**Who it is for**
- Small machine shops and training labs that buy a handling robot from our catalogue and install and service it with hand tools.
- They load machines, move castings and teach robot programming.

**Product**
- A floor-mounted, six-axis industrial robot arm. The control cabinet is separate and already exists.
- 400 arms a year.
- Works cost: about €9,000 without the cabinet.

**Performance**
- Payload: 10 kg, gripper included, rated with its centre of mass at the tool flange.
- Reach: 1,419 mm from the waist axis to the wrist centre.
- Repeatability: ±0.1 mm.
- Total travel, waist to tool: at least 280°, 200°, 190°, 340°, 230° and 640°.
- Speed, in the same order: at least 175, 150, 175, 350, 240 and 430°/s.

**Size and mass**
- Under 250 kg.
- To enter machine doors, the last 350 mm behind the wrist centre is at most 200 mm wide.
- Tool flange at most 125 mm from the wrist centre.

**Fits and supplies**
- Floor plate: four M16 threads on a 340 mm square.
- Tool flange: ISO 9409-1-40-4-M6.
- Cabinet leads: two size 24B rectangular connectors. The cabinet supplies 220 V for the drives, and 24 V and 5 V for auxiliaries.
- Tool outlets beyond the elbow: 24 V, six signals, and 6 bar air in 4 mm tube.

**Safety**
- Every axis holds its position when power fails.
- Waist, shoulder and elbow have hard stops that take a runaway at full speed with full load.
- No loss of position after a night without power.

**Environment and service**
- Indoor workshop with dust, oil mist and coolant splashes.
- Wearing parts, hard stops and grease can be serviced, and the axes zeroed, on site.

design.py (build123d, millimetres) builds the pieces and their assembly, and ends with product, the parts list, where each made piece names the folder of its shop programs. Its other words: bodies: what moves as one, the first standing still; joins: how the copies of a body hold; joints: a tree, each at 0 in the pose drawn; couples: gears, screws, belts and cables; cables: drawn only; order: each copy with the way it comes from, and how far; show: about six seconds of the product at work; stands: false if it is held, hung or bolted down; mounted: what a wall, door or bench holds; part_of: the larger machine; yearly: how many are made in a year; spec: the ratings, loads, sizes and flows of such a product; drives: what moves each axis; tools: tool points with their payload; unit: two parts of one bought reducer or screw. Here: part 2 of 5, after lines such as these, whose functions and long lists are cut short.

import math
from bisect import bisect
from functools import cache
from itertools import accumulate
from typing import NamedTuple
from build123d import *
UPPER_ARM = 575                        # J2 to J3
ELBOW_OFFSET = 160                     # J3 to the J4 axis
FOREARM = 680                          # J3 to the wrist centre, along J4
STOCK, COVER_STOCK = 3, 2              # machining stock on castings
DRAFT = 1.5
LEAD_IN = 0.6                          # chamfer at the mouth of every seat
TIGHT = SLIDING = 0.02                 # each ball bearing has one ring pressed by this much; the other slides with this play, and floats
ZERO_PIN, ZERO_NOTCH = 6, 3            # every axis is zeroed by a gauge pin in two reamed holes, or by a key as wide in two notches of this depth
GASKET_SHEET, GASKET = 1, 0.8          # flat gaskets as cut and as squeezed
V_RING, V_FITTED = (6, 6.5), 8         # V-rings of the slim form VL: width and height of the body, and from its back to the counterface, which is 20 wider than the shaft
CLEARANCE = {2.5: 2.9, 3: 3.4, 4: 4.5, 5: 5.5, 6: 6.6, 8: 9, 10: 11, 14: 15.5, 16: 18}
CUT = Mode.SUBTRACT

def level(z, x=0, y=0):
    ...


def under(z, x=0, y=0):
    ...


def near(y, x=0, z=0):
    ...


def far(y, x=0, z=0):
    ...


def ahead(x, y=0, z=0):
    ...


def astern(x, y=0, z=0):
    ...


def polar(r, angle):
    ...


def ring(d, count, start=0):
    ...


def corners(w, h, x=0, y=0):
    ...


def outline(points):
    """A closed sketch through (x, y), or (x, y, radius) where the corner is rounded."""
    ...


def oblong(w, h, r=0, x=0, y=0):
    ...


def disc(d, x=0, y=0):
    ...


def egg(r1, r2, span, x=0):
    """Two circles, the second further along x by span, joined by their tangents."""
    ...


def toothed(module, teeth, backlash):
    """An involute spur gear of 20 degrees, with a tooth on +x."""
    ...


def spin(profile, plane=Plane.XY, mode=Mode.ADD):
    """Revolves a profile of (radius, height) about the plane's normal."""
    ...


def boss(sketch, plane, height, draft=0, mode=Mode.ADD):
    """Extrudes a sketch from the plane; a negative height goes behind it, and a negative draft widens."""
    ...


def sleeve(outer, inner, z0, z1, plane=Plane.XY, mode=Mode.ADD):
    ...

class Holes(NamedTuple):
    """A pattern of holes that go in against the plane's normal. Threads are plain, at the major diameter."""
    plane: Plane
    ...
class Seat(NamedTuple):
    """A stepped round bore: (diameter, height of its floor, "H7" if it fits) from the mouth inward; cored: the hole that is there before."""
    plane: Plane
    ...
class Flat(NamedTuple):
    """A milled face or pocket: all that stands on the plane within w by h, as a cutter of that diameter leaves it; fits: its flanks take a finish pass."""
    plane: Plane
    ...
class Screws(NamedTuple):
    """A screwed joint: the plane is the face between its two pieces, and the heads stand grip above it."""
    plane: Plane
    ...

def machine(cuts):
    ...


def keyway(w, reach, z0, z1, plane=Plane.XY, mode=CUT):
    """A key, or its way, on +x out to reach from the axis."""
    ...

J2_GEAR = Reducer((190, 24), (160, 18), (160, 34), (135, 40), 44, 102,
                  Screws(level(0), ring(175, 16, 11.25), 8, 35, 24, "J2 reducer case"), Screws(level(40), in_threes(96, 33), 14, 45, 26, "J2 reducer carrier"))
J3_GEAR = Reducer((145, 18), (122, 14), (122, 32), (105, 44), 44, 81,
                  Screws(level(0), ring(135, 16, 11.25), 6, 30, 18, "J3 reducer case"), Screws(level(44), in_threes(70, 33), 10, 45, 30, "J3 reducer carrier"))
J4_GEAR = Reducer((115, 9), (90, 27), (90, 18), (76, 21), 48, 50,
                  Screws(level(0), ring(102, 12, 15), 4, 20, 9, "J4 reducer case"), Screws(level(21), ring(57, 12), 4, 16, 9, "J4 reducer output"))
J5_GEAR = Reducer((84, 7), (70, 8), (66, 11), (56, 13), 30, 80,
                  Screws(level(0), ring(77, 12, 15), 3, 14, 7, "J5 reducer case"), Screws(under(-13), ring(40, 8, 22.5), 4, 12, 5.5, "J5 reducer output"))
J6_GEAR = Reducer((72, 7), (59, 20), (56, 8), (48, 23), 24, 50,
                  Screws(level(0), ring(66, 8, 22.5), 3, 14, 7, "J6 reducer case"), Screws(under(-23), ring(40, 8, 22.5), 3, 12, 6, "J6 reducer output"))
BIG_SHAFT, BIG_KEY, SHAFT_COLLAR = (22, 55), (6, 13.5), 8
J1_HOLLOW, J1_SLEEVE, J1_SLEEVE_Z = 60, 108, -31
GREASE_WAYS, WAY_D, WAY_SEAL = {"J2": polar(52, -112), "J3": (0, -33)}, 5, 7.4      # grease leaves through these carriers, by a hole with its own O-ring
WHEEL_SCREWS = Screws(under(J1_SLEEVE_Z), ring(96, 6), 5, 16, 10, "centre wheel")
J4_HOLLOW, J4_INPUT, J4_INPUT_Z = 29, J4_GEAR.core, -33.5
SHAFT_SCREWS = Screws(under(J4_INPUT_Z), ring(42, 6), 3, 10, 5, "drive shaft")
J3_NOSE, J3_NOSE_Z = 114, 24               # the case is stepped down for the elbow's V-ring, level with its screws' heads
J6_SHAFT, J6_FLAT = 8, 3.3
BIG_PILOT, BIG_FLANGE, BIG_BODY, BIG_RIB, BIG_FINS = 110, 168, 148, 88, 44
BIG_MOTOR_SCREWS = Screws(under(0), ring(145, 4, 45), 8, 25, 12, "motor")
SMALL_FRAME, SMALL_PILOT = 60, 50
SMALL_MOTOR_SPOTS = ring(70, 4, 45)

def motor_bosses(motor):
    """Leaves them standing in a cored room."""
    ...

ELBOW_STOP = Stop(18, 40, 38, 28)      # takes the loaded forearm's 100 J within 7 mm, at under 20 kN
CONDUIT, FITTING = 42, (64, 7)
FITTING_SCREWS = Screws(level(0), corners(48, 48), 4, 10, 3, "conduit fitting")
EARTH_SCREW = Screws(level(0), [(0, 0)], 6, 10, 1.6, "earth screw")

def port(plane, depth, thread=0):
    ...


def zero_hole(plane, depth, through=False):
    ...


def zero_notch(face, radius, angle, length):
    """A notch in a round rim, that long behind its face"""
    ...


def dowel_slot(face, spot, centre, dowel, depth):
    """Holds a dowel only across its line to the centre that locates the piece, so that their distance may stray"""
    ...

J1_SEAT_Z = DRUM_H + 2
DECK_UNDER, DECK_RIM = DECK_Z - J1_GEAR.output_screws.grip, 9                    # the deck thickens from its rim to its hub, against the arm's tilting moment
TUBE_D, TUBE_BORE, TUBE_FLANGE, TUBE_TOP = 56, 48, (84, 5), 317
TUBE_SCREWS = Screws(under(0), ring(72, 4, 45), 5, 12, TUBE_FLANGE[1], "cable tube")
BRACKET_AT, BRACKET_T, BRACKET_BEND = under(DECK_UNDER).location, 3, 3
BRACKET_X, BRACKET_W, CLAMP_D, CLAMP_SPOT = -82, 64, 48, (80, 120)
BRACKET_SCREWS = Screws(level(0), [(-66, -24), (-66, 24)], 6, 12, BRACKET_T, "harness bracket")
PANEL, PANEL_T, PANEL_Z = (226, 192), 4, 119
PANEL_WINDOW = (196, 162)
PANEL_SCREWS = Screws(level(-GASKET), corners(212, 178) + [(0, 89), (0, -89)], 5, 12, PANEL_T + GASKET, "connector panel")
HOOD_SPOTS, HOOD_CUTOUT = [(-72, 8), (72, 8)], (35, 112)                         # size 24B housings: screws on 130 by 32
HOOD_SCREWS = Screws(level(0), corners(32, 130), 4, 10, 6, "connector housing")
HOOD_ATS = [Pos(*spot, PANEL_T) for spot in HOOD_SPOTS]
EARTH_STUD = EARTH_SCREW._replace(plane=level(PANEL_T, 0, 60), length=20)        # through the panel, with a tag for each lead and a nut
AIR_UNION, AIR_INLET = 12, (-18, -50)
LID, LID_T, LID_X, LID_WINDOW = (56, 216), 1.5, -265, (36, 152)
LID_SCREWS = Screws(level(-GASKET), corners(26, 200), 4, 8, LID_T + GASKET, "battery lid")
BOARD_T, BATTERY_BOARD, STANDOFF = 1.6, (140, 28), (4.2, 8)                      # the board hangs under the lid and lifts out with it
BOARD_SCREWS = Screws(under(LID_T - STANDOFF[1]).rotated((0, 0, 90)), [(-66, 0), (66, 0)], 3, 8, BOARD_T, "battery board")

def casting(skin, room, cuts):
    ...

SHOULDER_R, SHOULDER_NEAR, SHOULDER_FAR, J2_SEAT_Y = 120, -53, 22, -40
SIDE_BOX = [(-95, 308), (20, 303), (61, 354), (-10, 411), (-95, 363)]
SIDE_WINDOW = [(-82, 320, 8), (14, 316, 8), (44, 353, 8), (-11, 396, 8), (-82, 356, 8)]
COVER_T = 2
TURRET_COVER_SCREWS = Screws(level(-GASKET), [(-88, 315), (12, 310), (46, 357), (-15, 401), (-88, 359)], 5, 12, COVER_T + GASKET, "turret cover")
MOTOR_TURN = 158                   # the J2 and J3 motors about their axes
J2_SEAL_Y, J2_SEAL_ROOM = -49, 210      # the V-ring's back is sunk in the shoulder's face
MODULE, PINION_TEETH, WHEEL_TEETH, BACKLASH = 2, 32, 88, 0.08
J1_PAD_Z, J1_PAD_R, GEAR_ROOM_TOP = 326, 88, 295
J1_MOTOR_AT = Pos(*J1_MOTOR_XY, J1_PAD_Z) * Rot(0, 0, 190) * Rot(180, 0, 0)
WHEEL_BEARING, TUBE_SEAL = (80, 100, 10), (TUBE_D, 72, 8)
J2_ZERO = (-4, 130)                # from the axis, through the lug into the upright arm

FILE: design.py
# ================================================================ upper arm: x from J2 to J3
ARM_PARTING, ARM_FACE, SHANK_INNER = -90, -193, -80
J3_SEAT_Y = -36
J2_RIM, J3_RIM, J2_LIP, J3_LIP = -138, -135, J2_SEAL_Y - V_FITTED, J3_SEAT_Y - J3_NOSE_Z - V_FITTED      # the hubs' lips are the V-rings' counterfaces
# y; radius of the shoulder hub, half width of the waist, radius of the elbow hub
ARM_OUTER_ROWS = [(ARM_PARTING, 106, 51, 68), (-112, 99.5, 50.4, 64), (-138, 86, 49.5, 58), (-168, 72, 48.4, 53), (-200, 60, 47, 49)]
ARM_INNER_ROWS = [ARM_OUTER_ROWS[0], (J2_LIP + STOCK, 105, 49, 67)]
ARM_CARRIER_2 = near(J2_SEAT_Y).location
ARM_CARRIER_3 = near(J3_SEAT_Y, UPPER_ARM).location * Rot(0, 0, 90)
J2_FLOOR = J2_SEAT_Y - J2_GEAR.output[1] - J2_GEAR.output_screws.grip + 2
J3_FLOOR = J3_SEAT_Y - J3_GEAR.output[1] - J3_GEAR.output_screws.grip
ARM_COVER, ARM_COVER_X, NOTCH_W, NOTCH_ENDS = (368, 90), 279, 44, (134, 412)
ARM_COVER_AT = near(ARM_FACE, ARM_COVER_X).location
ARM_COVER_SCREWS = Screws(level(0), [(x - 7, y) for x in (-131, 0, 131) for y in (-37, 37)], 4, 10, COVER_T, "arm cover")
CHANNEL_W, CHANNEL_X, ARM_WALL = 58, (86, 490), 6                                # the channel lets the conduit out on a radius of three diameters
HOLDER_ATS = [near(-136, x).location for x in (190, 356)]
HOLDER_SCREW, HOLDER_AXIS = Screws(level(0), [(0, 0)], 5, 12, 2.5, "conduit holder"), 29
ARM_EARTH_AT = near(-136, 273).location
ARM_PLUG_ATS = [Plane(carrier * Pos(*GREASE_WAYS[axis], depth)) for axis, carrier, depth in (("J2", ARM_CARRIER_2, J2_SEAT_Y - J2_FLOOR), ("J3", ARM_CARRIER_3, J3_SEAT_Y - J3_FLOOR))]
STOP_LUGS = (138.6, -120.6)                                                      # about J3; the elbow's pin meets their flat flanks 3 degrees past the ends of its range
STOP_LUG, STOP_LUG_R = (42, 24, 24), 96                                          # length, width, thickness; how far they reach
ARM_ZERO_AT = far(SHANK_INNER, J2_ZERO[1], -J2_ZERO[0])
J3_ZERO_R = 80                                                                   # through a stop lug into the elbow, with the forearm square to the arm


def arm_plan(y, shoulder, waist, elbow):
    """The arm's outline at one depth: two hubs, joined by hollow flanks."""
    a, b = Vector(*polar(shoulder, 66)), Vector(UPPER_ARM, 0) + Vector(*polar(elbow, 99))
    flank = [a, Vector(170, waist + 0.2 * (shoulder - waist)), Vector(300, waist), Vector(440, waist + 0.15 * (elbow - waist)), b]
    ways = [Vector(*polar(1, -24)), Vector(*polar(1, 9))]
    flip = lambda points: [Vector(p.X, -p.Y) for p in points]
    return near(y) * Face(Wire([Edge.make_three_point_arc(a, (-shoulder, 0), *flip([a])), Edge.make_spline(flip(flank), flip(ways)),
                                Edge.make_three_point_arc(*flip([b]), (UPPER_ARM + elbow, 0), b), Edge.make_spline(flank, ways)]))


@cache
def arm_skin():
    top = ARM_FACE - 2
    side = [(-120, J2_RIM), (48, J2_RIM, 60), (92, top, 12), (466, top, 12), (540, J3_RIM, 50), (UPPER_ARM + 90, J3_RIM), (UPPER_ARM + 90, J3_LIP + STOCK),
            (UPPER_ARM - 72, J3_LIP + STOCK, 10), (UPPER_ARM - 90, SHANK_INNER, 20), (126, SHANK_INNER, 30), (106, J2_LIP + STOCK, 6), (-120, J2_LIP + STOCK)]
    with BuildPart() as skin:
        loft([arm_plan(*row) for row in ARM_OUTER_ROWS])
        loft([arm_plan(*row) for row in ARM_INNER_ROWS])
        boss(outline(side), level(-120), 240, mode=Mode.INTERSECT)
        for way in (1, -1):
            boss(oblong(26, 30, 7, 61), near(ARM_PARTING, UPPER_ARM).rotated((0, 52, 0)), 14 * way, 8)
            for angle in STOP_LUGS:
                boss(oblong(*STOP_LUG[:2], 3, STOP_LUG_R - STOP_LUG[0] / 2), near(ARM_PARTING, UPPER_ARM).rotated((0, angle, 0)), way * STOP_LUG[2] / 2, DRAFT)
        boss(egg(68, 22, 82), near(J2_FLOOR - 2), 100, -3, CUT)
        boss(disc(96), near(J3_FLOOR - 2, UPPER_ARM), 100, -3, CUT)
        boss(disc(2 * 93), far(J2_LIP - 14), 20, -3, CUT)
    return skin.part


def channel_plan():
    return oblong(CHANNEL_X[1] - CHANNEL_X[0], CHANNEL_W, 20, sum(CHANNEL_X) / 2)


@cache
def arm_room():
    with BuildPart() as room:
        w = 48.5 - ARM_WALL
        boss(outline([(118, w + 8, 12), (118, -w - 8, 12), (240, -w, 200), (508, -w, 12), (508, w, 12), (240, w, 200)]), near(SHANK_INNER - ARM_WALL), 66)
        boss(oblong(348, 2 * w, 12, 292), near(-150), 32)
        boss(channel_plan(), near(-140), 55)
        boss(oblong(30, 20, 6, -5), ARM_ZERO_AT, -16, mode=CUT)
        for place in (*HOLDER_ATS, ARM_EARTH_AT):
            boss(oblong(22, 130), Plane(place).offset(2), -14, mode=CUT)
    return room.part


ARM_CUTS = [
    Seat(far(0), [(280, J2_LIP), (J2_GEAR.flange[0] + 4, J2_SEAT_Y - 36), (J2_GEAR.output[0] + 0.02, J2_SEAT_Y - J2_GEAR.output[1], "H7")], top=J2_LIP + STOCK + 1, name="shoulder hub"),
    Seat(far(0, UPPER_ARM), [(170, J3_LIP), (J3_NOSE + 3, J3_SEAT_Y - 34), (J3_GEAR.output[0] + 0.02, J3_SEAT_Y - J3_GEAR.output[1], "H7")], top=J3_LIP + STOCK + 1, name="elbow hub"),
    Seat(ARM_ZERO_AT, [(18, 0)], top=10, name="seat of the zero pin"),
    zero_hole(ARM_ZERO_AT, 10),
    zero_hole(far(ARM_PARTING + STOP_LUG[2] / 2, UPPER_ARM + polar(J3_ZERO_R, -STOP_LUGS[1])[0], polar(J3_ZERO_R, -STOP_LUGS[1])[1]), STOP_LUG[2], True),
    Flat(near(ARM_FACE, ARM_COVER_X), 480, 120, 20, name="cover face"),
    Seat(near(J2_FLOOR), [(130, 0)], name="floor of the shoulder hub"),
    Seat(near(J3_FLOOR, UPPER_ARM), [(92, 0)], name="floor of the elbow hub"),
    ARM_COVER_SCREWS.at(ARM_COVER_AT).tapped(11),
    *(cut for place in HOLDER_ATS for cut in (Flat(Plane(place), 40, 54, 12, name="seat of a conduit holder"), HOLDER_SCREW.at(place).tapped(12))),
    Flat(Plane(ARM_EARTH_AT), 40, 24, 12, name="seat of the earth tag"),
    EARTH_SCREW.at(ARM_EARTH_AT).tapped(12),
]
ARM_HUB_HOLES = [
    J2_GEAR.output_screws._replace(grip=J2_GEAR.output_screws.grip - 2).at(ARM_CARRIER_2).cleared(),
    J3_GEAR.output_screws.at(ARM_CARRIER_3).cleared(),
    port(ARM_PLUG_ATS[0], J2_GEAR.output_screws.grip - 2),
    port(ARM_PLUG_ATS[1], J3_GEAR.output_screws.grip),
]


def make_upper_arm():
    return casting(arm_skin(), arm_room(), ARM_CUTS + ARM_HUB_HOLES)


# ================================================================ elbow: origin on J3, x along the forearm
BARREL_R, BARREL_X, BARREL_END, ELBOW_REAR, ELBOW_WALL = 75, 140, 218, -72, 6
REAR_EGG = (74, 66, 41)            # the rear's section: it swells on the far side round the J4 motor
REAR_MOUTH = (60, 53, REAR_EGG[2])
J3_BOSS_R, J3_NEAR, J3_FAR, WEB_Y = 86, -62, 22, -48
STRUT = [(-60, 0), (78, -2), (176, 106), (176, 150), (-60, 150)]
J3_AT = near(J3_SEAT_Y).location
J3_MOTOR_AT = near(J3_FAR).location * Rot(0, 0, MOTOR_TURN)
J3_SHAFT_END = J3_SEAT_Y - J3_FAR + BIG_SHAFT[1]
J4_SEAT_X = 203
J4_AT = ahead(J4_SEAT_X, 0, ELBOW_OFFSET).location
ELBOW_PIN_AT, PIN_BOSS = near(J3_NEAR, *polar(91, 46)).location, 38
J3_ZERO_AT = near(J3_NEAR, *polar(J3_ZERO_R, 90 - STOP_LUGS[1]))
J4_ZERO = 0                        # the angle of the roll's two notches: on the far side
ELBOW_PADS, PAD_W, PAD_TOP = [(-40, 40), (100, 180)], 36, 240      # two cast pads on its back, from and to
INSPECTION_HOLE, INSPECTION_AT = 24, near(WEB_Y, 100, 58)
ELBOW_BOX, ELBOW_BOX_H, ELBOW_BOX_Y = (92, 146), 56, -82
ELBOW_BOX_AT = near(ELBOW_BOX_Y - GASKET, 97, 155).location
ELBOW_BOX_WINDOW = (66, 112)
ELBOW_BOX_SCREWS = Screws(level(-GASKET), corners(78, 130), 5, 60, 49.5, "elbow box")
PLATE_T, CAP_H, CAP_SEAT = 8, 70, 22
PLATE_AT = astern(ELBOW_REAR, 0, ELBOW_OFFSET).location
PLATE_BACK = PLATE_AT * Pos(0, 0, PLATE_T)
CAP_AT = PLATE_BACK * Pos(0, 0, GASKET)
CAP_SCREWS = Screws(level(0), [(-67, 0), (6, 66), (6, -66), (100, 0)], 5, 40, PLATE_T + GASKET + CAP_SEAT, "rear cap")
PLATE_SCREWS = Screws(level(0), [polar(67, 135), polar(67, -135), (77, 47), (77, -47)], 4, 12, 3.5, "J4 motor plate")
PLATE_DOWEL, PLATE_DOWELS = 5, [polar(67, 110), (53, -58)]                       # the first locates the motor plate in a hole, the second clocks it in a slot
BUSH, BUSH_AT = 22, far(REAR_EGG[1] + REAR_EGG[2] - 1.5, 92, ELBOW_OFFSET)
BUSH_LEADS = {"J3 power": (0, -3.5), "J3 feedback": (0, 5.5)}
ELBOW_NIPPLE_AT = near(-BARREL_R - 2, 206, ELBOW_OFFSET - 2)                     # greases the roll seal; the J4 unit itself is closed
J3_NIPPLE_AT = astern(-J3_BOSS_R, -8)


@cache
def elbow_skin():
    with BuildPart() as skin:
        axis = ahead(0, 0, ELBOW_OFFSET)
        boss(egg(*REAR_EGG), axis.offset(ELBOW_REAR - STOCK), BARREL_X - ELBOW_REAR + STOCK - 10)
        boss(outline([(BARREL_X - 14, -110), (BARREL_X - 11, 0), (BARREL_X - 14, 110), (BARREL_X, 110), (BARREL_X, -110)]), level(0), 300, mode=CUT)
        boss(oblong(*ELBOW_BOX, 6), Plane(ELBOW_BOX_AT).offset(STOCK - GASKET), ELBOW_BOX_Y + 5, -1)
        spin([(0, BARREL_X - 20), (BARREL_R - 5, BARREL_X - 20), (BARREL_R - 5, BARREL_X - 8), (BARREL_R + 0.5, BARREL_X + 14, 30), (BARREL_R - 0.7, BARREL_END + STOCK),
              (0, BARREL_END + STOCK)], axis)
        boss(outline(STRUT), near(0), -WEB_Y, DRAFT)
        boss(outline(STRUT), near(0), -J3_FAR - STOCK, DRAFT)
        spin([(0, -J3_FAR - STOCK), (J3_BOSS_R, -J3_FAR - STOCK), (J3_BOSS_R + 1.5, 0), (J3_BOSS_R - 0.5, STOCK - J3_NEAR, 5), (0, STOCK - J3_NEAR)], near(0))
        boss(disc(ELBOW_STOP.sleeve + 1), Plane(ELBOW_PIN_AT).offset(STOCK - 0.5), -22)
        boss(disc(PIN_BOSS), Plane(ELBOW_PIN_AT).offset(-1), -20, -1)
        for way in (1, -1):
            for x0, x1 in ELBOW_PADS:
                boss(oblong(x1 - x0, 16, 2, (x0 + x1) / 2, PAD_TOP - 8), near(0), way * PAD_W / 2, DRAFT)
            boss(oblong(28, 44, 5, 144, 236), near(0), 6 * way, 3)
        boss(oblong(18, 16, 5), ELBOW_NIPPLE_AT.offset(1), -8, -8)
    return skin.part


@cache
def elbow_room():
    with BuildPart() as room:
        axis, (r1, r2, span) = ahead(0, 0, ELBOW_OFFSET), REAR_EGG
        boss(egg(*REAR_MOUTH), axis.offset(ELBOW_REAR - STOCK), 24)
        boss(egg(r1 - ELBOW_WALL, r2 - ELBOW_WALL, span), axis.offset(ELBOW_REAR + 18), BARREL_X - ELBOW_REAR - 38)
        r = J4_GEAR.back[0] / 2 - STOCK
        spin([(0, 90), (64, 90), (64, BARREL_X - 8), (70, BARREL_X + 14), (70, J4_SEAT_X - 20, 8), (r, J4_SEAT_X - 20), (r, J4_SEAT_X + STOCK), (55, J4_SEAT_X + STOCK),
              (55, BARREL_END + STOCK), (0, BARREL_END + STOCK)], axis)
        boss(oblong(*ELBOW_BOX_WINDOW, 14), Plane(ELBOW_BOX_AT).offset(STOCK - GASKET), -60)
        boss(oblong(130, 60, 6, 11, 80) - disc(2 * J3_BOSS_R - 2), near(J3_FAR - ELBOW_WALL), J3_FAR - ELBOW_WALL - J3_SEAT_Y)
        boss(outline([(70, 110), (72, 58, 10), (90, 26, 6), (162, 106, 6), (150, 125)]), near(J3_FAR - ELBOW_WALL), J3_FAR - WEB_Y - 2 * ELBOW_WALL)
        x0, x1 = ELBOW_PADS[0]                                      # the rear pad is cored out to the wall's thickness
        boss(oblong(x1 - x0 - 2 * ELBOW_WALL, PAD_W - 2 * ELBOW_WALL, 4, (x0 + x1) / 2), level(PAD_TOP - ELBOW_WALL), -12)
        sleeve(PIN_BOSS, 0, -ELBOW_STOP.depth - 5, 0, Plane(ELBOW_PIN_AT), CUT)
    return room.part


@cache
def elbow_gear_room():
    with BuildPart() as room:
        r, seat = J3_GEAR.back[0] / 2 - STOCK, -J3_SEAT_Y
        spin([(0, STOCK - J3_NEAR), (r, STOCK - J3_NEAR), (r, seat - 20), (77, seat - 20, 5), (77, -1, 5),
              (BIG_PILOT / 2 - STOCK, -1), (BIG_PILOT / 2 - STOCK, -J3_FAR - STOCK), (0, -J3_FAR - STOCK)], near(0))
        motor_bosses(J3_MOTOR_AT)
    return room.part


ELBOW_CUTS = [
    Seat(near(0), [(2 * J3_BOSS_R + 2, -J3_NEAR), (J3_GEAR.flange[0] + 2, -J3_SEAT_Y), (J3_GEAR.back[0] + 0.02, -J3_SEAT_Y - 21, "H7")], J3_GEAR.back[0] - 2 * STOCK,
         STOCK + 1 - J3_NEAR, "J3 reducer seat"),
    J3_GEAR.case_screws.at(J3_AT).tapped(),
    Seat(Plane(ELBOW_PIN_AT), [(ELBOW_STOP.sleeve + 2, 0)], name="seat of the stop pin"),
    ELBOW_STOP.seat(ELBOW_PIN_AT),
    zero_hole(J3_ZERO_AT, 10),
    Flat(near(ELBOW_BOX_Y, *tuple(ELBOW_BOX_AT.position)[::2]), 220, 190, name="box face"),
    ELBOW_BOX_SCREWS.at(ELBOW_BOX_AT).tapped(),
    Holes(INSPECTION_AT, [(0, 0)], INSPECTION_HOLE, 10, through=True, name="inspection hole"),
    Holes(near(-6), [(144, 249)], 8, 12, through=True, name="lifting lug"),
    Seat(ELBOW_NIPPLE_AT, [(24, 0)], top=2, name="seat of the grease nipple"),
    port(ELBOW_NIPPLE_AT, 22),
    Flat(far(J3_FAR, 20, -4), 250, 180, 20, name="J3 motor face"),
    Seat(far(J3_FAR), [(BIG_PILOT + 0.02, -22, "H7")], BIG_PILOT - 2 * STOCK, 0, "J3 motor seat"),
    BIG_MOTOR_SCREWS.at(J3_MOTOR_AT).tapped(),
    Seat(BUSH_AT, [(30, 0), (BUSH, -9)], top=2, name="way for the J3 cables"),
    Seat(ahead(0, 0, ELBOW_OFFSET), [(2 * BARREL_R + 4, BARREL_END), (J4_GEAR.flange[0] + 2, J4_SEAT_X), (J4_GEAR.back[0] + 0.02, J4_SEAT_X - 21, "H7")],
         J4_GEAR.back[0] - 2 * STOCK, BARREL_END + STOCK + 2.5, "J4 reducer seat"),
    J4_GEAR.case_screws.at(J4_AT).tapped(),
    zero_notch(ahead(BARREL_END, 0, ELBOW_OFFSET), BARREL_R - 0.5, J4_ZERO, 10),
    Flat(astern(ELBOW_REAR, 16, ELBOW_OFFSET), 294, 176, top=STOCK + 3, name="rear face"),
    CAP_SCREWS.at(PLATE_AT).tapped(),
    PLATE_SCREWS.at(PLATE_AT).tapped(),
    Holes(Plane(PLATE_AT), PLATE_DOWELS, PLATE_DOWEL, 10, reamed=True, name="dowel"),
    Seat(J3_NIPPLE_AT, [(14, 0)], top=2, name="seat of the J3 grease nipple"),
    port(J3_NIPPLE_AT, 11),
]


def make_elbow_housing():
    return casting(elbow_skin(), [elbow_room(), elbow_gear_room()], ELBOW_CUTS)


BOX_FITTING_AT = level(ELBOW_BOX_H, -3, -34).location
SOCKET_AT, SOCKET = level(ELBOW_BOX_H, -15, 32).location, 44
SOCKET_SCREWS = Screws(level(0), corners(35, 35), 3, 10, 3, "tool socket")
AIR_WALL, AIR_SPOT = 10, (23, 32)
AIR_PORT = Holes(level(ELBOW_BOX_H), [AIR_SPOT], 5, AIR_WALL, AIR_WALL, True, name="air port")      # with a push-in fitting at each end


@cache
def elbow_box_skin():
    with BuildPart() as skin:
        boss(oblong(*ELBOW_BOX, 7), level(-COVER_STOCK), ELBOW_BOX_H + 2 * COVER_STOCK, 1)
        fillet(skin.faces().sort_by(Axis.Z)[-1].edges(), 4)
    return skin.part


@cache
def elbow_box_room():
    with BuildPart() as room:
        w, h = ELBOW_BOX[0] - 9, ELBOW_BOX[1] - 9
        half = [(w / 2, h / 2 - 13, 4), (w / 2 - 11, h / 2 - 13, 5), (w / 2 - 11, h / 2, 4)]
        half += [(-x, y, r) for x, y, r in half[::-1]]
        boss(outline(half + [(-x, -y, r) for x, y, r in half]), level(-COVER_STOCK), ELBOW_BOX_H + COVER_STOCK - 7, 1)
        fillet(room.faces().sort_by(Axis.Z)[-1].edges(), 2)
        boss(disc(14, *AIR_SPOT), level(ELBOW_BOX_H - AIR_WALL - COVER_STOCK), AIR_WALL, -3, CUT)
    return room.part


ELBOW_BOX_CUTS = [
    Flat(under(0), 200, 190, name="joint face"),
    Seat(under(ELBOW_BOX_H - AIR_WALL, *AIR_SPOT), [(15, 0)], top=COVER_STOCK + 0.5, name="seat of the air fitting"),
    Flat(level(ELBOW_BOX_H), 200, 190, name="outer face"),
    ELBOW_BOX_SCREWS.cleared(ELBOW_BOX_H + GASKET - ELBOW_BOX_SCREWS.grip, GASKET),
    Seat(Plane(BOX_FITTING_AT), [(CONDUIT, -8)], top=0, name="conduit way"),
    Seat(Plane(SOCKET_AT), [(30, -8)], top=0, name="socket way"),
    FITTING_SCREWS.at(BOX_FITTING_AT).tapped(8),
    SOCKET_SCREWS.at(SOCKET_AT).tapped(8),
    AIR_PORT,
]


def make_elbow_box():
    return casting(elbow_box_skin(), elbow_box_room(), ELBOW_BOX_CUTS)


CAP_RECESSES = [level(CAP_SEAT, x, y).rotated((0, 0, math.degrees(math.atan2(y, x)))) for x, y in CAP_SCREWS.spots]


@cache
def rear_cap_skin():
    with BuildPart() as skin:
        boss(egg(*REAR_EGG), level(-COVER_STOCK), CAP_H + COVER_STOCK, 6)
        fillet(skin.faces().sort_by(Axis.Z)[-1].edges(), 14)
        for plane in CAP_RECESSES:
            boss(oblong(32, 12, 5.9, 10), plane.offset(COVER_STOCK), CAP_H, -2, CUT)
    return skin.part


@cache
def rear_cap_room():
    r1, r2, span = REAR_EGG
    with BuildPart() as room:
        boss(egg(r1 - 4, r2 - 4, span), level(-COVER_STOCK), CAP_H + COVER_STOCK - 4, 6)
        fillet(room.faces().sort_by(Axis.Z)[-1].edges(), 10)
        for plane in CAP_RECESSES:
            boss(oblong(40, 19, 9.4, 10.5), plane.offset(-CAP_SEAT - COVER_STOCK), CAP_H + 2, -2, CUT)
    return room.part


REAR_CAP_CUTS = [
    Flat(under(0, 16), 294, 210, name="joint face"),
    *(Flat(Plane(plane.location * Pos(6.5, 0, 0)), 24, 11, 10, COVER_STOCK + 0.5, "seat of a screw") for plane in CAP_RECESSES),
    CAP_SCREWS.at(Pos(0, 0, -PLATE_T - GASKET)).cleared(gap=PLATE_T + GASKET),
]


def make_rear_cap():
    return casting(rear_cap_skin(), rear_cap_room(), REAR_CAP_CUTS)


# ================================================================ forearm: origin at the wrist centre, x along J4
ADAPTER_X, ADAPTER_T, ADAPTER_PILOT = 222, 14, (72, 3)
ROOT_X, ROOT_T, NECK_R = ADAPTER_X + ADAPTER_T - FOREARM, 16, 36
ROOT_SPOTS = [polar(46, side + angle) for side in (0, 180) for angle in (-56, -26, 26, 56)]
ROOT_SCREWS = Screws(ahead(ROOT_X), ROOT_SPOTS, 8, 30, ROOT_T + 1.6, "forearm")
ROOT_DOWEL, ROOT_DOWELS, ROOT_DOWEL_OUT = 6, [(0, 68), (0, -68)], 11      # pressed into the forearm; the adapter's pilot centres it, and they clock it in two blind radial slots
FORE_R, FORE_SPAN, FORE_Y, FORK_Y, FORK_X, FORE_WALL = 50, 318, 66, 46.5, -152, 6
# The fork is deep enough, and the inner edges of its cheeks are cut back, for the tool disc to swing 4 degrees past either end of the bend
RELIEF = [(FORK_X + 2, 41), (FORK_X + 14, 31), (-112, 31), (-90, 50)]      # x, and the height to which that edge is cut
RELIEF_RISE = 13                   # across the cheek
NICKS, NICK, NICK_DEPTH = [(-115, 51.5), (-115, -51.5)], (26, 14), 4      # the cut runs on through the gaskets and under the covers' rims
# The wrist meets two sleeves on a bar across the fork half a degree past either end of its range; they give 3 mm, and take 10 J, before the disc comes near
FORK_BAR, FORK_BAR_X, FORK_SLEEVE = (12, 120), -79.5, (32, 30)
FORE_RIM = 39                      # half height of the windows under the covers
FORE_COVER_H, FORE_COVER_R = 21.5, 25
FORE_COVER_ATS = [near(-FORE_Y - GASKET).location, far(FORE_Y + GASKET).location]
FORE_COVER_SCREWS = Screws(level(-GASKET), [(x, y) for x in (-205, -78) for y in (-45, 45)] + [(46, 0)], 4, 12, 4.5, "forearm cover")
J5_SEAT_Y, J5_PLATE_Y = -54, -52
J5_AT = near(J5_SEAT_Y).location
J5_CENTRES, J5_PLATE, J5_PLATE_T = 227.5, (116, 74), 4
J5_PLATE_AT = near(J5_PLATE_Y, -J5_CENTRES).location
J5_PLATE_SCREWS = Screws(level(0), corners(96, 52), 5, 14, J5_PLATE_T + 1, "J5 motor plate")
TRUNNION_Y, TRUNNION_PILOT = 56, 56
TRUNNION_AT = far(TRUNNION_Y).location
TRUNNION_SCREWS = Screws(level(0), ring(65, 4, 45), 4, 12, 4, "trunnion")
CROWN = [(-304, 42), (-256, 59, 60), (-196, 60, 100), (-112, 42)]
CROWN_HOLLOW = [(-286, 42), (-254, 52, 50), (-198, 53, 80), (-160, 42)]          # the core follows each crown, so that the wall stays even
VENT_AT = level(59, -215, -14)
NECK_BORE, NECK_BUSH_X = 44, -379

@cache
def forearm_skin():
    with BuildPart() as skin:
        for way in (1, -1):
            boss(egg(FORE_R + 1.2, FORE_R + 1.2, FORE_SPAN, -FORE_SPAN), near(0), way * (FORE_Y + 2), 1)
        with BuildPart(mode=Mode.PRIVATE) as crown:
            for way in (1, -1):
                boss(outline(CROWN), near(0), way * 50, 2)
            boss(outline([(-50, 44), (50, 44), (24, 60, 40), (0, 61, 200), (-24, 60, 40)]), ahead(-310), 200, mode=Mode.INTERSECT)
        add([crown.part, crown.part.mirror(Plane.XY)])
        spin([(0, ROOT_X - STOCK), (BARREL_R, ROOT_X - STOCK), (BARREL_R, ROOT_X + ROOT_T, 2), (NECK_R, ROOT_X + ROOT_T, 2), (NECK_R, -FORE_SPAN - 20), (0, -FORE_SPAN - 20)], ahead(0))
        for way in (1, -1):
            boss(oblong(90, 14, 3, ROOT_X + 50), near(0), way * 60, DRAFT)
            boss(oblong(116, 2 * FORE_R, 3, ROOT_X + 62), near(0), way * 9, 3)
    return skin.part


@cache
def forearm_room():
    with BuildPart() as room:
        r, wall = FORE_R - FORE_WALL, FORK_X - FORE_WALL
        boss(outline([(-FORE_SPAN - r, -r, r - 1), (wall, -r, 8), (wall, r, 8), (-FORE_SPAN - r, r, r - 1)]), near(FORE_Y - 14), 2 * (FORE_Y - 14))
        for way in (1, -1):
            boss(outline([(-FORE_SPAN - FORE_RIM, -FORE_RIM, FORE_RIM - 1), (wall, -FORE_RIM, 8), (wall, FORE_RIM, 8), (-FORE_SPAN - FORE_RIM, FORE_RIM, FORE_RIM - 1)]), near(0),
                 way * (FORE_Y + 2))
            boss(egg(FORE_RIM - 6, FORE_RIM - 1, 140, -140), near(-way * (TRUNNION_Y + 2)), way * 10)
        with BuildPart(mode=Mode.PRIVATE) as hollow:
            boss(outline(CROWN_HOLLOW), near(42), 84)
            boss(outline([(-41, 42), (41, 42), (22, 52.5, 30), (-22, 52.5, 30)]), ahead(-310), 200, mode=Mode.INTERSECT)
        add([hollow.part, hollow.part.mirror(Plane.XY)])
        for x in (-1, 1):
            boss(oblong(22, 100, x=x * 47), Plane(J5_PLATE_AT).offset(2), -13, mode=CUT)
        sleeve(NECK_BORE, 0, ROOT_X - STOCK, -FORE_SPAN, ahead(0))
    return room.part


@cache
def forearm_fork():
    with BuildPart() as room:
        boss(outline([(FORK_X, -FORK_Y, 10), (70, -FORK_Y), (70, FORK_Y), (FORK_X, FORK_Y, 10)]), level(-70), 140)
        slope = RELIEF_RISE / (FORE_Y - FORK_Y)
        for side in (1, -1):
            for up in (1, -1):
                edge = [*RELIEF, (RELIEF[-1][0], 70), (RELIEF[0][0], 70)]
                loft([near(side * (FORK_Y + across)) * outline([(x, up * (z + slope * across)) for x, z in edge]) for across in (-4, 24)], ruled=True)
        sleeve(TRUNNION_PILOT - 2 * STOCK, 0, 0, TRUNNION_Y + 3, far(0))
        sleeve(J5_GEAR.back[0] - 2 * STOCK, 0, 0, TRUNNION_Y + 3, near(0))
    return room.part


FOREARM_CUTS = [
    Flat(near(-FORE_Y, -FORE_SPAN / 2), 520, 130, name="near cover face"),
    FORE_COVER_SCREWS.at(FORE_COVER_ATS[0]).tapped(),
    Seat(near(0), [(J5_GEAR.flange[0] + 0.4, -J5_SEAT_Y), (J5_GEAR.back[0] + 0.02, FORK_Y - 1, "H7")], J5_GEAR.back[0] - 2 * STOCK, FORE_Y, "J5 reducer seat"),
    J5_GEAR.case_screws.at(J5_AT).tapped(-J5_SEAT_Y - FORK_Y),
    Flat(Plane(J5_PLATE_AT), J5_PLATE[0] + 14, 2 * FORE_RIM - 1, 10, name="seat of the motor plate"),
    J5_PLATE_SCREWS.at(J5_PLATE_AT).tapped(11),
    Holes(near(-TRUNNION_Y - 2), [(FORK_BAR_X, 0)], FORK_BAR[0], 2 * TRUNNION_Y + 4, through=True, reamed=True, name="stop bar"),
    Flat(far(FORE_Y, -FORE_SPAN / 2), 520, 130, name="far cover face"),
    FORE_COVER_SCREWS.at(FORE_COVER_ATS[1]).tapped(),
    Seat(far(0), [(75, TRUNNION_Y), (TRUNNION_PILOT + 0.02, FORK_Y - 1, "H7")], TRUNNION_PILOT - 2 * STOCK, TRUNNION_Y + 3, "trunnion seat"),
    TRUNNION_SCREWS.at(TRUNNION_AT).tapped(TRUNNION_Y - FORK_Y),
    Seat(astern(ROOT_X), [(2 * BARREL_R + 4, 0), (ADAPTER_PILOT[0] + 0.02, -ADAPTER_PILOT[1] - 0.5, "H7")], NECK_BORE, STOCK + 2.5, "root flange"),
    Holes(astern(ROOT_X), ROOT_SPOTS, CLEARANCE[8], ROOT_T, through=True, name="forearm"),
    Holes(astern(ROOT_X), ROOT_DOWELS, ROOT_DOWEL, ROOT_T, through=True, reamed=True, name="dowel"),
    Seat(VENT_AT, [(14, 0)], top=3, name="seat of the vent plug"),
    port(VENT_AT, 8),
    Flat(level(FORE_R - ZERO_NOTCH, 0, FORK_Y + 3), ZERO_PIN, 14, 5, ZERO_NOTCH + 2, "zero notch"),      # in line with the wrist's when the flange points down
]


def make_forearm():
    return casting(forearm_skin(), [forearm_room(), forearm_fork()], FOREARM_CUTS)


def cover_plan(r, z):
    return level(z) * egg(r, r, FORE_SPAN, -FORE_SPAN)


@cache
def forearm_cover_skin():
    with BuildPart() as skin:
        loft([cover_plan(FORE_R, -COVER_STOCK), cover_plan(FORE_R - 0.2, 3), cover_plan(FORE_COVER_R, FORE_COVER_H)], ruled=True)
        fillet(skin.faces().sort_by(Axis.Z)[-1].edges(), 4)
    return skin.part


@cache
def forearm_cover_room():
    with BuildPart() as room:
        loft([cover_plan(FORE_R - 7, -COVER_STOCK), cover_plan(FORE_R - 7.3, 3), cover_plan(FORE_COVER_R - 1.5, FORE_COVER_H - 3.5)], ruled=True)
        for spot in FORE_COVER_SCREWS.spots:
            boss(disc(12, *spot), level(-COVER_STOCK), FORE_COVER_H, -2, CUT)
        for spot in NICKS:
            boss(oblong(NICK[0] + 6, NICK[1] + 10, 8, *spot), level(-COVER_STOCK), FORE_COVER_H, -2, CUT)
    return room.part


FORE_COVER_CUTS = [Flat(under(0, -FORE_SPAN / 2), 520, 130, name="joint face"), FORE_COVER_SCREWS.cleared(8, GASKET),
                   *(Flat(under(NICK_DEPTH, *spot), *NICK, 10, NICK_DEPTH, "nick for the tool disc") for spot in NICKS)]


def make_forearm_cover():
    return casting(forearm_cover_skin(), forearm_cover_room(), FORE_COVER_CUTS)


# ================================================================ wrist: origin at its centre, z toward the flange, x along J5
WRIST_R, WRIST_W, WRIST_FACE, WRIST_WALL = 46, 88, 50, 5
WRIST_BEARING, CARTRIDGE_D = (50, 65, 7), 60
J5_OUTPUT_AT = astern(J5_SEAT_Y).location
BLOCK_FLANGE, BLOCK_END, BLOCK_FLAT = 13, 102, 50
BLOCK_SCREWS = Screws(level(WRIST_FACE), corners(73, 73), 6, 25, BLOCK_FLANGE, "J6 gear housing")
CARTRIDGE_FLANGE = (76, 6)
CARTRIDGE_SCREWS = Screws(level(WRIST_FACE), ring(68, 4, 45), 4, 14, CARTRIDGE_FLANGE[1], "J6 motor")
WRIST_PLUG_AT = far(WRIST_R - 1)
WRIST_BUSH, WRIST_CORE, WRIST_SIDE = 49, 44, 11.5      # the cable bush's seat, its cored hole and the wall that it sits in


@cache
def wrist_skin():
    side = [(-WRIST_W / 2 - 0.8, WRIST_FACE + 2), (-WRIST_W / 2 - 0.8, 0), (WRIST_W / 2 + 0.8, 0), (WRIST_W / 2 + 0.8, WRIST_FACE + 2)]
    with BuildPart() as skin:
        half = WRIST_W / 2 + 2
        spin([(0, -half), (WRIST_R - 0.4, -half, 4), (WRIST_R + 0.5, 0), (WRIST_R - 0.4, half, 4), (0, half)], ahead(0))
        for way in (1, -1):
            boss(outline(side), ahead(0), way * half, 1)
    return skin.part


@cache
def wrist_room():
    with BuildPart() as room:
        r, half = WRIST_R - WRIST_WALL, WRIST_W / 2
        spin([(0, 10.5 - half), (r, 10.5 - half, 6), (r, half - WRIST_SIDE, 6), (WRIST_CORE / 2, half - WRIST_SIDE), (WRIST_CORE / 2, half + 2), (0, half + 2)], ahead(0))
        sleeve(CARTRIDGE_D - 4, 0, 0, WRIST_FACE + 2)
        sleeve(CARTRIDGE_D + 4, 0, 0, WRIST_FACE - 11)
    return room.part


_inner = J5_SEAT_Y + J5_GEAR.output[1] + J5_GEAR.output_screws.grip
WRIST_CUTS = [
    Flat(astern(-WRIST_W / 2), 150, 160, name="reducer side"),
    Seat(astern(0), [(J5_GEAR.output[0] + 0.02, -J5_SEAT_Y - J5_GEAR.output[1], "H7")], top=WRIST_W / 2, name="seat of the J5 output"),
    Holes(astern(J5_SEAT_Y + J5_GEAR.output[1]), J5_GEAR.output_screws.spots, CLEARANCE[4], 8, through=True, name="J5 reducer output"),
    Flat(ahead(WRIST_W / 2), 150, 160, name="bearing side"),
    Seat(ahead(WRIST_W / 2), [(WRIST_BEARING[1] - TIGHT, -WRIST_BEARING[2], "H7"), (59, -WRIST_BEARING[2] - 1), (WRIST_BUSH, -WRIST_SIDE - 1)], WRIST_CORE, 0, "bearing seat"),
    zero_notch(ahead(WRIST_W / 2), WRIST_R, -90, 8),
    Seat(ahead(_inner), [(48, 0)], top=3, name="seat of the J5 output screws"),
    Flat(level(WRIST_FACE), 200, 130, name="J6 face"),
    Seat(level(WRIST_FACE), [(CARTRIDGE_D + 0.04, -12, "H7")], CARTRIDGE_D - 4, 0, "J6 motor seat"),
    BLOCK_SCREWS.tapped(),
    CARTRIDGE_SCREWS.tapped(),
    Seat(WRIST_PLUG_AT, [(12, 0)], top=3, name="seat of the plug"),
    port(WRIST_PLUG_AT, 6),
]


def make_wrist_housing():
    return casting(wrist_skin(), wrist_room(), WRIST_CUTS)


# ================================================================ sheet metal and gaskets
def plate(sketch, thickness, holes, windows=()):
    with BuildPart() as sheet:
        boss(sketch, Plane.XY, thickness)
        for window in windows:
            boss(window, Plane.XY, thickness, mode=CUT)
        machine(holes)
    return sheet.part


def through(joint, thickness):
    return Holes(level(thickness), joint.spots, CLEARANCE[joint.size], thickness, through=True)


def gasket(sketch, joint, *windows):
    return plate(sketch, GASKET_SHEET, [through(joint, GASKET_SHEET)], windows)


def slot(width, travel, x, y):
    return oblong(width + travel, width, width / 2, x, y)


PANEL_THREADS = [*(HOOD_SCREWS.at(place).tapped(PANEL_T) for place in HOOD_ATS), EARTH_STUD.tapped(PANEL_T)]


def make_connector_panel():
    return plate(oblong(*PANEL, 6), PANEL_T, [through(PANEL_SCREWS, PANEL_T), *PANEL_THREADS],
                 [*(oblong(*HOOD_CUTOUT, 3, *spot) for spot in HOOD_SPOTS), disc(AIR_UNION + 0.5, *AIR_INLET)])


def make_panel_gasket():
    return gasket(oblong(*PANEL, 6), PANEL_SCREWS, oblong(*PANEL_WINDOW, 14))


def make_battery_lid():
    return plate(oblong(*LID, 4), LID_T, [through(LID_SCREWS, LID_T)], [disc(STANDOFF[0], 0, x) for x, y in BOARD_SCREWS.spots])


def make_lid_gasket():
    return gasket(oblong(*LID, 4), LID_SCREWS, oblong(*LID_WINDOW, 8))


def make_turret_cover():
    return plate(outline([(*p, 4) for p in SIDE_BOX]), COVER_T, [through(TURRET_COVER_SCREWS, COVER_T)])


def make_turret_gasket():
    return gasket(outline([(*p, 4) for p in SIDE_BOX]), TURRET_COVER_SCREWS, outline(SIDE_WINDOW))


def make_cap_gasket():
    return gasket(egg(*REAR_EGG), CAP_SCREWS, egg(*REAR_MOUTH))


def make_arm_cover():
    notches = [slot(NOTCH_W, 100, end - ARM_COVER_X + way * (50 + NOTCH_W / 2), 0) for end, way in zip(NOTCH_ENDS, (-1, 1))]
    return plate(oblong(*ARM_COVER, 5), COVER_T, [through(ARM_COVER_SCREWS, COVER_T)], notches)


def make_elbow_box_gasket():
    return gasket(oblong(*ELBOW_BOX, 6), ELBOW_BOX_SCREWS, oblong(*ELBOW_BOX_WINDOW, 14))


def make_forearm_gasket():
    return gasket(egg(FORE_R, FORE_R, FORE_SPAN, -FORE_SPAN), FORE_COVER_SCREWS, egg(FORE_RIM + 1, FORE_RIM + 1, FORE_SPAN, -FORE_SPAN), *(oblong(*NICK, 5, *spot) for spot in NICKS))


def bracket_foot():
    """From the bend inward, notched round a carrier screw."""
    bend, w = BRACKET_X + BRACKET_T + BRACKET_BEND, BRACKET_W / 2
    half = [(bend, w), (-58, w, 4), (-58, 10, 2), (-72, 10, 6)]
    return outline(half + [(x, -y, *r) for x, y, *r in half[::-1]])


def bracket_leg():
    """From the bend downward, round the clamp's hole."""
    (y, z), w, bend = CLAMP_SPOT, BRACKET_W / 2, BRACKET_T + BRACKET_BEND
    return outline([(-w, bend), (w, bend), (w, 18, 10), (y + w, z - 22, 20), (y + w, z + w, 20), (y - 22, z + w, 20), (-w, 60, 20)]) - disc(CLAMP_D, y, z)


def make_harness_bracket():
    bend = BRACKET_T + BRACKET_BEND
    with BuildPart() as bracket:
        sleeve(2 * bend, 2 * BRACKET_BEND, -BRACKET_W / 2, BRACKET_W / 2, near(0, BRACKET_X + bend, bend))
        boss(oblong(bend, bend, 0, BRACKET_X + bend / 2, bend / 2), near(BRACKET_W / 2), BRACKET_W, mode=Mode.INTERSECT)
        boss(bracket_foot(), Plane.XY, BRACKET_T)
        boss(bracket_leg(), ahead(BRACKET_X), BRACKET_T)
        machine([through(BRACKET_SCREWS, BRACKET_T)])
    return bracket.part


BELT_TRAVEL = 8          # the length of the slots that slacken and tension the J5 belt
J5_MOTOR_SCREWS = Screws(level(0), SMALL_MOTOR_SPOTS, 5, 12, J5_PLATE_T, "J5 motor")


def make_j5_motor_plate():
    slots = [slot(CLEARANCE[5], BELT_TRAVEL, *spot) for spot in J5_PLATE_SCREWS.spots]
    return plate(oblong(*J5_PLATE, 6), J5_PLATE_T, [through(J5_MOTOR_SCREWS, J5_PLATE_T)], [disc(SMALL_PILOT + 0.4), *slots])


# ================================================================ turned pieces: a profile of (radius, z) and its holes
def turned(profile, holes=()):
    with BuildPart() as piece:
        spin(profile)
        machine(holes)
    return piece.part


def chamfered(points, size=0.5):
    """Breaks the corners of a profile that are marked with a third entry."""
    out = []
    for before, here, after in zip(points[-1:] + points[:-1], points, points[1:] + points[:1]):
        toward = lambda p: tuple(round(v + size * (w - v) / math.dist(here[:2], p[:2]), 3) for v, w in zip(here[:2], p[:2]))
        out += [toward(before), toward(after)] if len(here) == 3 else [here]
    return out


C = "chamfer"
_length = TUBE_TOP - DECK_UNDER
CABLE_TUBE = chamfered([(TUBE_BORE / 2, -TUBE_FLANGE[1], C), (TUBE_FLANGE[0] / 2, -TUBE_FLANGE[1], C), (TUBE_FLANGE[0] / 2, 0, C), (TUBE_D / 2, 0), (TUBE_D / 2, _length, C),
                        (TUBE_BORE / 2, _length, C)], 1)
CABLE_TUBE_HOLES = [TUBE_SCREWS.cleared()]


def make_cable_tube():
    return turned(CABLE_TUBE, CABLE_TUBE_HOLES)


WHEEL_Z, WHEEL_W = J1_SEAT_Z - J1_SLEEVE_Z - 2, 18
WHEEL_AT = level(WHEEL_Z).location * Rot(0, 0, 100)
_tip, _seat = MODULE * (WHEEL_TEETH + 2) / 2, GEAR_ROOM_TOP - WHEEL_Z
CENTRE_WHEEL = chamfered([(J1_HOLLOW / 2, 2), (J1_SLEEVE / 2 + 0.01, 2), (J1_SLEEVE / 2 + 0.01, 0, C), (_tip, 0), (_tip, WHEEL_W), (42, WHEEL_W, C), (42, _seat),
                          ((WHEEL_BEARING[0] + TIGHT) / 2, _seat), ((WHEEL_BEARING[0] + TIGHT) / 2, _seat + WHEEL_BEARING[2], C), (J1_HOLLOW / 2, _seat + WHEEL_BEARING[2], C)])
CENTRE_WHEEL_HOLES = [WHEEL_SCREWS._replace(plane=level(2)).cleared(WHEEL_W - 2 - WHEEL_SCREWS.grip)]
PINION_FACE, PINION_HUB, PINION_END = (32, 52), 38, BIG_SHAFT[1] + 1
PINION_AT = J1_MOTOR_AT * Rot(0, 0, 180 / PINION_TEETH)
_tip, _bore = MODULE * (PINION_TEETH + 2) / 2, BIG_SHAFT[0] / 2 + 0.01
PINION = chamfered([(_bore, SHAFT_COLLAR, C), (PINION_HUB / 2, SHAFT_COLLAR, C), (PINION_HUB / 2, PINION_FACE[0], C), (_tip, PINION_FACE[0]), (_tip, PINION_FACE[1]),
                    (PINION_HUB / 2, PINION_FACE[1], C), (PINION_HUB / 2, PINION_END, C), (_bore, PINION_END, C)])
PINION_KEYWAY = (BIG_KEY[0] + 0.02, BIG_KEY[1] + 0.3)


def make_centre_wheel():
    with BuildPart() as wheel:
        add(turned([(r + 1 if r > 80 else r, z) for r, z in CENTRE_WHEEL], CENTRE_WHEEL_HOLES))
        boss(toothed(MODULE, WHEEL_TEETH, BACKLASH), level(-1), 40, mode=Mode.INTERSECT)
    return wheel.part


def make_pinion():
    with BuildPart() as pinion:
        spin([(r + 1 if r > 30 else r, z) for r, z in PINION])
        boss(toothed(MODULE, PINION_TEETH, BACKLASH), Plane.XY, 60, mode=Mode.INTERSECT)
        keyway(*PINION_KEYWAY, SHAFT_COLLAR, PINION_END)
    return pinion.part


SHAFT_BEARING, SHAFT_BORE = (35, 47, 7), 28
SHAFT_KEY, KEY_FLOOR, KEY_Z = (5, 3, 18), 15.6, 19                               # a low key, DIN 6885-3, for the thin wall
GUIDE_BEARING, SHAFT_END, J4_PULLEY_Z = (25, 32, 4), 35, 15                      # lengths from the motor plate's face
DRIVE_SHAFT_AT = J4_AT * under(J4_INPUT_Z).location
_plate = J4_SEAT_X + J4_INPUT_Z - ELBOW_REAR
DRIVE_SHAFT = chamfered([(SHAFT_BORE / 2, 0), (J4_INPUT / 2 + 0.01, 0), (J4_INPUT / 2 + 0.01, -2, C), (26, -2, C), (26, SHAFT_SCREWS.grip, C), (18, SHAFT_SCREWS.grip), (18, _plate + 1),
                         ((SHAFT_BEARING[0] + TIGHT) / 2, _plate + 1), ((SHAFT_BEARING[0] + TIGHT) / 2, _plate + 9), (SHAFT_BEARING[0] / 2 - 0.01, _plate + 10),
                         (SHAFT_BEARING[0] / 2 - 0.01, _plate + SHAFT_END, C), ((GUIDE_BEARING[1] - TIGHT) / 2, _plate + SHAFT_END, C),
                         ((GUIDE_BEARING[1] - TIGHT) / 2, _plate + SHAFT_END - GUIDE_BEARING[2]), (SHAFT_BORE / 2, _plate + SHAFT_END - GUIDE_BEARING[2])], 0.4)
DRIVE_SHAFT_CUTS = [Holes(under(0), SHAFT_SCREWS.spots, CLEARANCE[3], SHAFT_SCREWS.grip, through=True, name="drive shaft"),
                    Flat(astern(-KEY_FLOOR, 0, _plate + KEY_Z), SHAFT_KEY[0], SHAFT_KEY[2], SHAFT_KEY[0] - 0.2, 2.5, "keyseat")]


def make_drive_shaft():
    return turned(DRIVE_SHAFT, DRIVE_SHAFT_CUTS)


GUIDE_TUBE = (26, 22, 347)                                                       # diameter, bore, length; its free end runs in the drive shaft
GUIDE_BUSH = (25, 18, 3)                                                         # a rounded plastic lip in each of its mouths: diameter, bore, height
_seat = (GUIDE_BEARING[0] - SLIDING) / 2
GUIDE_PROFILE = chamfered([(GUIDE_TUBE[1] / 2, 0, C), (_seat, 0, C), (_seat, 10), (GUIDE_TUBE[0] / 2, 12), (GUIDE_TUBE[0] / 2, GUIDE_TUBE[2]), (GUIDE_TUBE[1] / 2, GUIDE_TUBE[2], C)])
ADAPTER_AT = ahead(ADAPTER_X, 0, ELBOW_OFFSET).location
_top = ADAPTER_T + ADAPTER_PILOT[1]
ADAPTER = chamfered([(GUIDE_TUBE[0] / 2 + 0.04, 2, C), (J4_GEAR.output[0] / 2 + 0.01, 2), (J4_GEAR.output[0] / 2 + 0.01, 0, C), (BARREL_R - 0.5, 0, C), (BARREL_R - 0.5, ADAPTER_T, C),
                     (ADAPTER_PILOT[0] / 2, ADAPTER_T), (ADAPTER_PILOT[0] / 2, _top, C), (GUIDE_TUBE[0] / 2 + 0.04, _top, C)])
ADAPTER_HOLES = [J4_GEAR.output_screws._replace(plane=level(2)).cleared(_top - 2 - J4_GEAR.output_screws.grip), ROOT_SCREWS._replace(plane=level(ADAPTER_T)).tapped(ADAPTER_T),
                 *(dowel_slot(level(ADAPTER_T), spot, (0, 0), ROOT_DOWEL, ROOT_DOWEL_OUT + 1) for spot in ROOT_DOWELS), zero_notch(level(ADAPTER_T), BARREL_R - 0.5, J4_ZERO, 10)]


def make_roll_adapter():
    return turned(ADAPTER, ADAPTER_HOLES)


def make_guide_tube():
    return turned(GUIDE_PROFILE)


_ring = WRIST_W / 2 - TRUNNION_Y      # the reducer locates the wrist; this bearing slides on the trunnion and keeps 0.5 clear of its shoulder
TRUNNION = chamfered([(17, _ring - WRIST_BEARING[2], C), ((WRIST_BEARING[0] - SLIDING) / 2, _ring - WRIST_BEARING[2], C), ((WRIST_BEARING[0] - SLIDING) / 2, _ring + 0.5),
                      (27, _ring + 0.5), (27, _ring + 1), (TRUNNION_PILOT / 2, _ring + 2), (TRUNNION_PILOT / 2, 0), (37, 0, C), (37, TRUNNION_SCREWS.grip, C), (17, TRUNNION_SCREWS.grip, C)])
TRUNNION_HOLES = [TRUNNION_SCREWS.cleared()]


def make_trunnion():
    return turned(TRUNNION, TRUNNION_HOLES)


# The J6 motor: a frameless 50 x 14 stator, shrunk into a bare cartridge that cools and earths it; all in the wrist's frame
STATOR, STACK, ROTOR = (50, 35), (26, 40), (33.8, 26)
FRONT_BEARING, FRONT_BEARING_Z, REAR_BEARING, REAR_BEARING_Z = (10, 22, 6), 48, (8, 19, 6), 14
SHIELD, SPACER = (10, 18), (6, 6)      # the spacers hold the board's angle sensor close to the magnet
SHIM = (18.9, 13, 0.5)      # behind the rear bearing, chosen at assembly to take up the end play
SHIELD_EARTH = Screws(under(SHIELD[0]), [(0, 27)], 2.5, 6, 0.5, "earth screw")
SHRUNK, WINDING_ROOM = 0.09, 48.8      # the stator's interference, which lasts to 140 C at the worst sizes; the bore that stands 1.6 clear of its potted winding
SLEEVE_D = CARTRIDGE_D - 0.4           # round the stator the cartridge is turned under its pilot, as it swells there
STATOR_NOTCH, STATOR_SCREW = (3.2, 1), (3, 5)      # a set screw stands in a notch of the stack: it clocks the leads and locks the stator
STATOR_SCREW_AT = ahead(STATOR[0] / 2 - STATOR_NOTCH[1] + STATOR_SCREW[1], 0, sum(STACK) / 2).location
MOTOR_SEAL, MOTOR_SEAL_BOSS = (FRONT_BEARING[0], 22, 6), 28      # keeps the gear's grease out of motor, brake and encoder
LEAD_SLOT = (24.5, 6, 26)              # the leads leave along the axis, sunk in cartridge and end shield: floor, width, end
BRAKE, BRAKE_SHAFT, BRAKE_FLAT, SHAFT_TAIL = (46, 25), 6, 2.5, -16
SHIELD_SCREWS = Screws(under(SHIELD[1]), ring(55, 3, 60), 2.5, 14, SHIELD[1] - SHIELD[0], "end shield")
BRAKE_SCREWS = Screws(under(SHIELD[0]), ring(40, 3), 3, 40, BRAKE[1] + SPACER[1] + BOARD_T, "brake")
ENCODER_BOARD, MAGNET = 48, (6, 2.5)
J6_SEAT_Z = 72
J6_AT = under(J6_SEAT_Z).location
CARTRIDGE_FACE = WRIST_FACE + CARTRIDGE_FLANGE[1]
CARTRIDGE_END = CARTRIDGE_FACE + MOTOR_SEAL[2]
CARTRIDGE = chamfered([(STATOR[0] / 2 + 0.025, SHIELD[1], C), (SLEEVE_D / 2, SHIELD[1], C), (SLEEVE_D / 2, STACK[1] + 2), (CARTRIDGE_D / 2, STACK[1] + 3), (CARTRIDGE_D / 2, WRIST_FACE),
                       (CARTRIDGE_FLANGE[0] / 2, WRIST_FACE, C), (CARTRIDGE_FLANGE[0] / 2, CARTRIDGE_FACE, C),
                       (MOTOR_SEAL_BOSS / 2, CARTRIDGE_FACE), (MOTOR_SEAL_BOSS / 2, CARTRIDGE_END, C), (MOTOR_SEAL[1] / 2, CARTRIDGE_END, C), (MOTOR_SEAL[1] / 2, CARTRIDGE_FACE),
                       (9, CARTRIDGE_FACE), (9, FRONT_BEARING_Z + FRONT_BEARING[2]), (FRONT_BEARING[1] / 2, FRONT_BEARING_Z + FRONT_BEARING[2]), (FRONT_BEARING[1] / 2, 46, C),
                       (WINDING_ROOM / 2, 46), (WINDING_ROOM / 2, STACK[1]), ((STATOR[0] - SHRUNK) / 2, STACK[1]), ((STATOR[0] - SHRUNK) / 2, STACK[0]),
                       (STATOR[0] / 2 + 0.025, STACK[0] - 1)], 0.4)
LEAD_WAY = Flat(ahead(LEAD_SLOT[0], 0, LEAD_SLOT[2] - 11), LEAD_SLOT[1], 22, 5, 6, "way for the leads")
CARTRIDGE_HOLES = [CARTRIDGE_SCREWS.cleared(), SHIELD_SCREWS.tapped(), LEAD_WAY,
                   Holes(ahead(CARTRIDGE_D / 2, 0, sum(STACK) / 2), [(0, 0)], STATOR_SCREW[0], 5.5, 5.5, True, name="stator screw")]
END_SHIELD = chamfered([(8, SHIELD[0]), (CARTRIDGE_D / 2 - 0.1, SHIELD[0], C), (CARTRIDGE_D / 2 - 0.1, SHIELD[1], C), (STATOR[0] / 2 + 0.01, SHIELD[1]), (STATOR[0] / 2 + 0.01, SHIELD[1] + 2, C),
                        ((REAR_BEARING[1] + SLIDING / 2) / 2, SHIELD[1] + 2, C), ((REAR_BEARING[1] + SLIDING / 2) / 2, REAR_BEARING_Z - SHIM[2]), (8, REAR_BEARING_Z - SHIM[2])], 0.4)
END_SHIELD_HOLES = [SHIELD_SCREWS.cleared(), BRAKE_SCREWS.tapped(SHIELD[1] + 2 - SHIELD[0]), SHIELD_EARTH.tapped(SHIELD[1] - SHIELD[0]), LEAD_WAY]
_rear, _end = REAR_BEARING_Z + REAR_BEARING[2], J6_SEAT_Z + 5
ROTOR_SHAFT = chamfered([(0, SHAFT_TAIL), (BRAKE_SHAFT / 2, SHAFT_TAIL, C), (BRAKE_SHAFT / 2, REAR_BEARING_Z - 1), (REAR_BEARING[0] / 2, REAR_BEARING_Z - 1, C),
                         (REAR_BEARING[0] / 2, _rear), (5.2, _rear),
                         (5.2, STACK[0] - 1), (ROTOR[1] / 2 - 0.02, STACK[0] - 1, C), (ROTOR[1] / 2 - 0.02, STACK[1]), (14.5, STACK[1]), (14.5, STACK[1] + 2), (6.3, STACK[1] + 2),
                         (6.3, FRONT_BEARING_Z),
                         (FRONT_BEARING[0] / 2, FRONT_BEARING_Z), (FRONT_BEARING[0] / 2, CARTRIDGE_END - LEAD_IN), (FRONT_BEARING[0] / 2 - LEAD_IN, CARTRIDGE_END),
                         (J6_SHAFT / 2, CARTRIDGE_END), (J6_SHAFT / 2, _end, C), (0, _end)], 0.3)
J6_INPUT_SCREW = Screws(level(_end), [(0, 0)], 3, 10, 4, "J6 input")
ROTOR_SHAFT_CUTS = [J6_INPUT_SCREW.tapped(), Flat(ahead(BRAKE_FLAT, 0, -5), 30, 34, 4, 2, "flat for the brake"), Flat(ahead(J6_FLAT, 0, _end - 5), 30, 20, 4, 2, "flat for the wave generator")]


def make_j6_cartridge():
    return turned(CARTRIDGE, CARTRIDGE_HOLES)


def make_end_shield():
    return turned(END_SHIELD, END_SHIELD_HOLES)


def make_rotor_shaft():
    return turned(ROTOR_SHAFT, ROTOR_SHAFT_CUTS)


# The tool flange is ISO 9409-1-40-4-M6: its rim stands 7 free and its pilot is 6.5 deep
TOOL_D, TOOL_PILOT, DISC_D, DISC_T, DISC_BEVEL = 50, 25, 168, 12, 3
_output = J6_SEAT_Z + J6_GEAR.output[1]
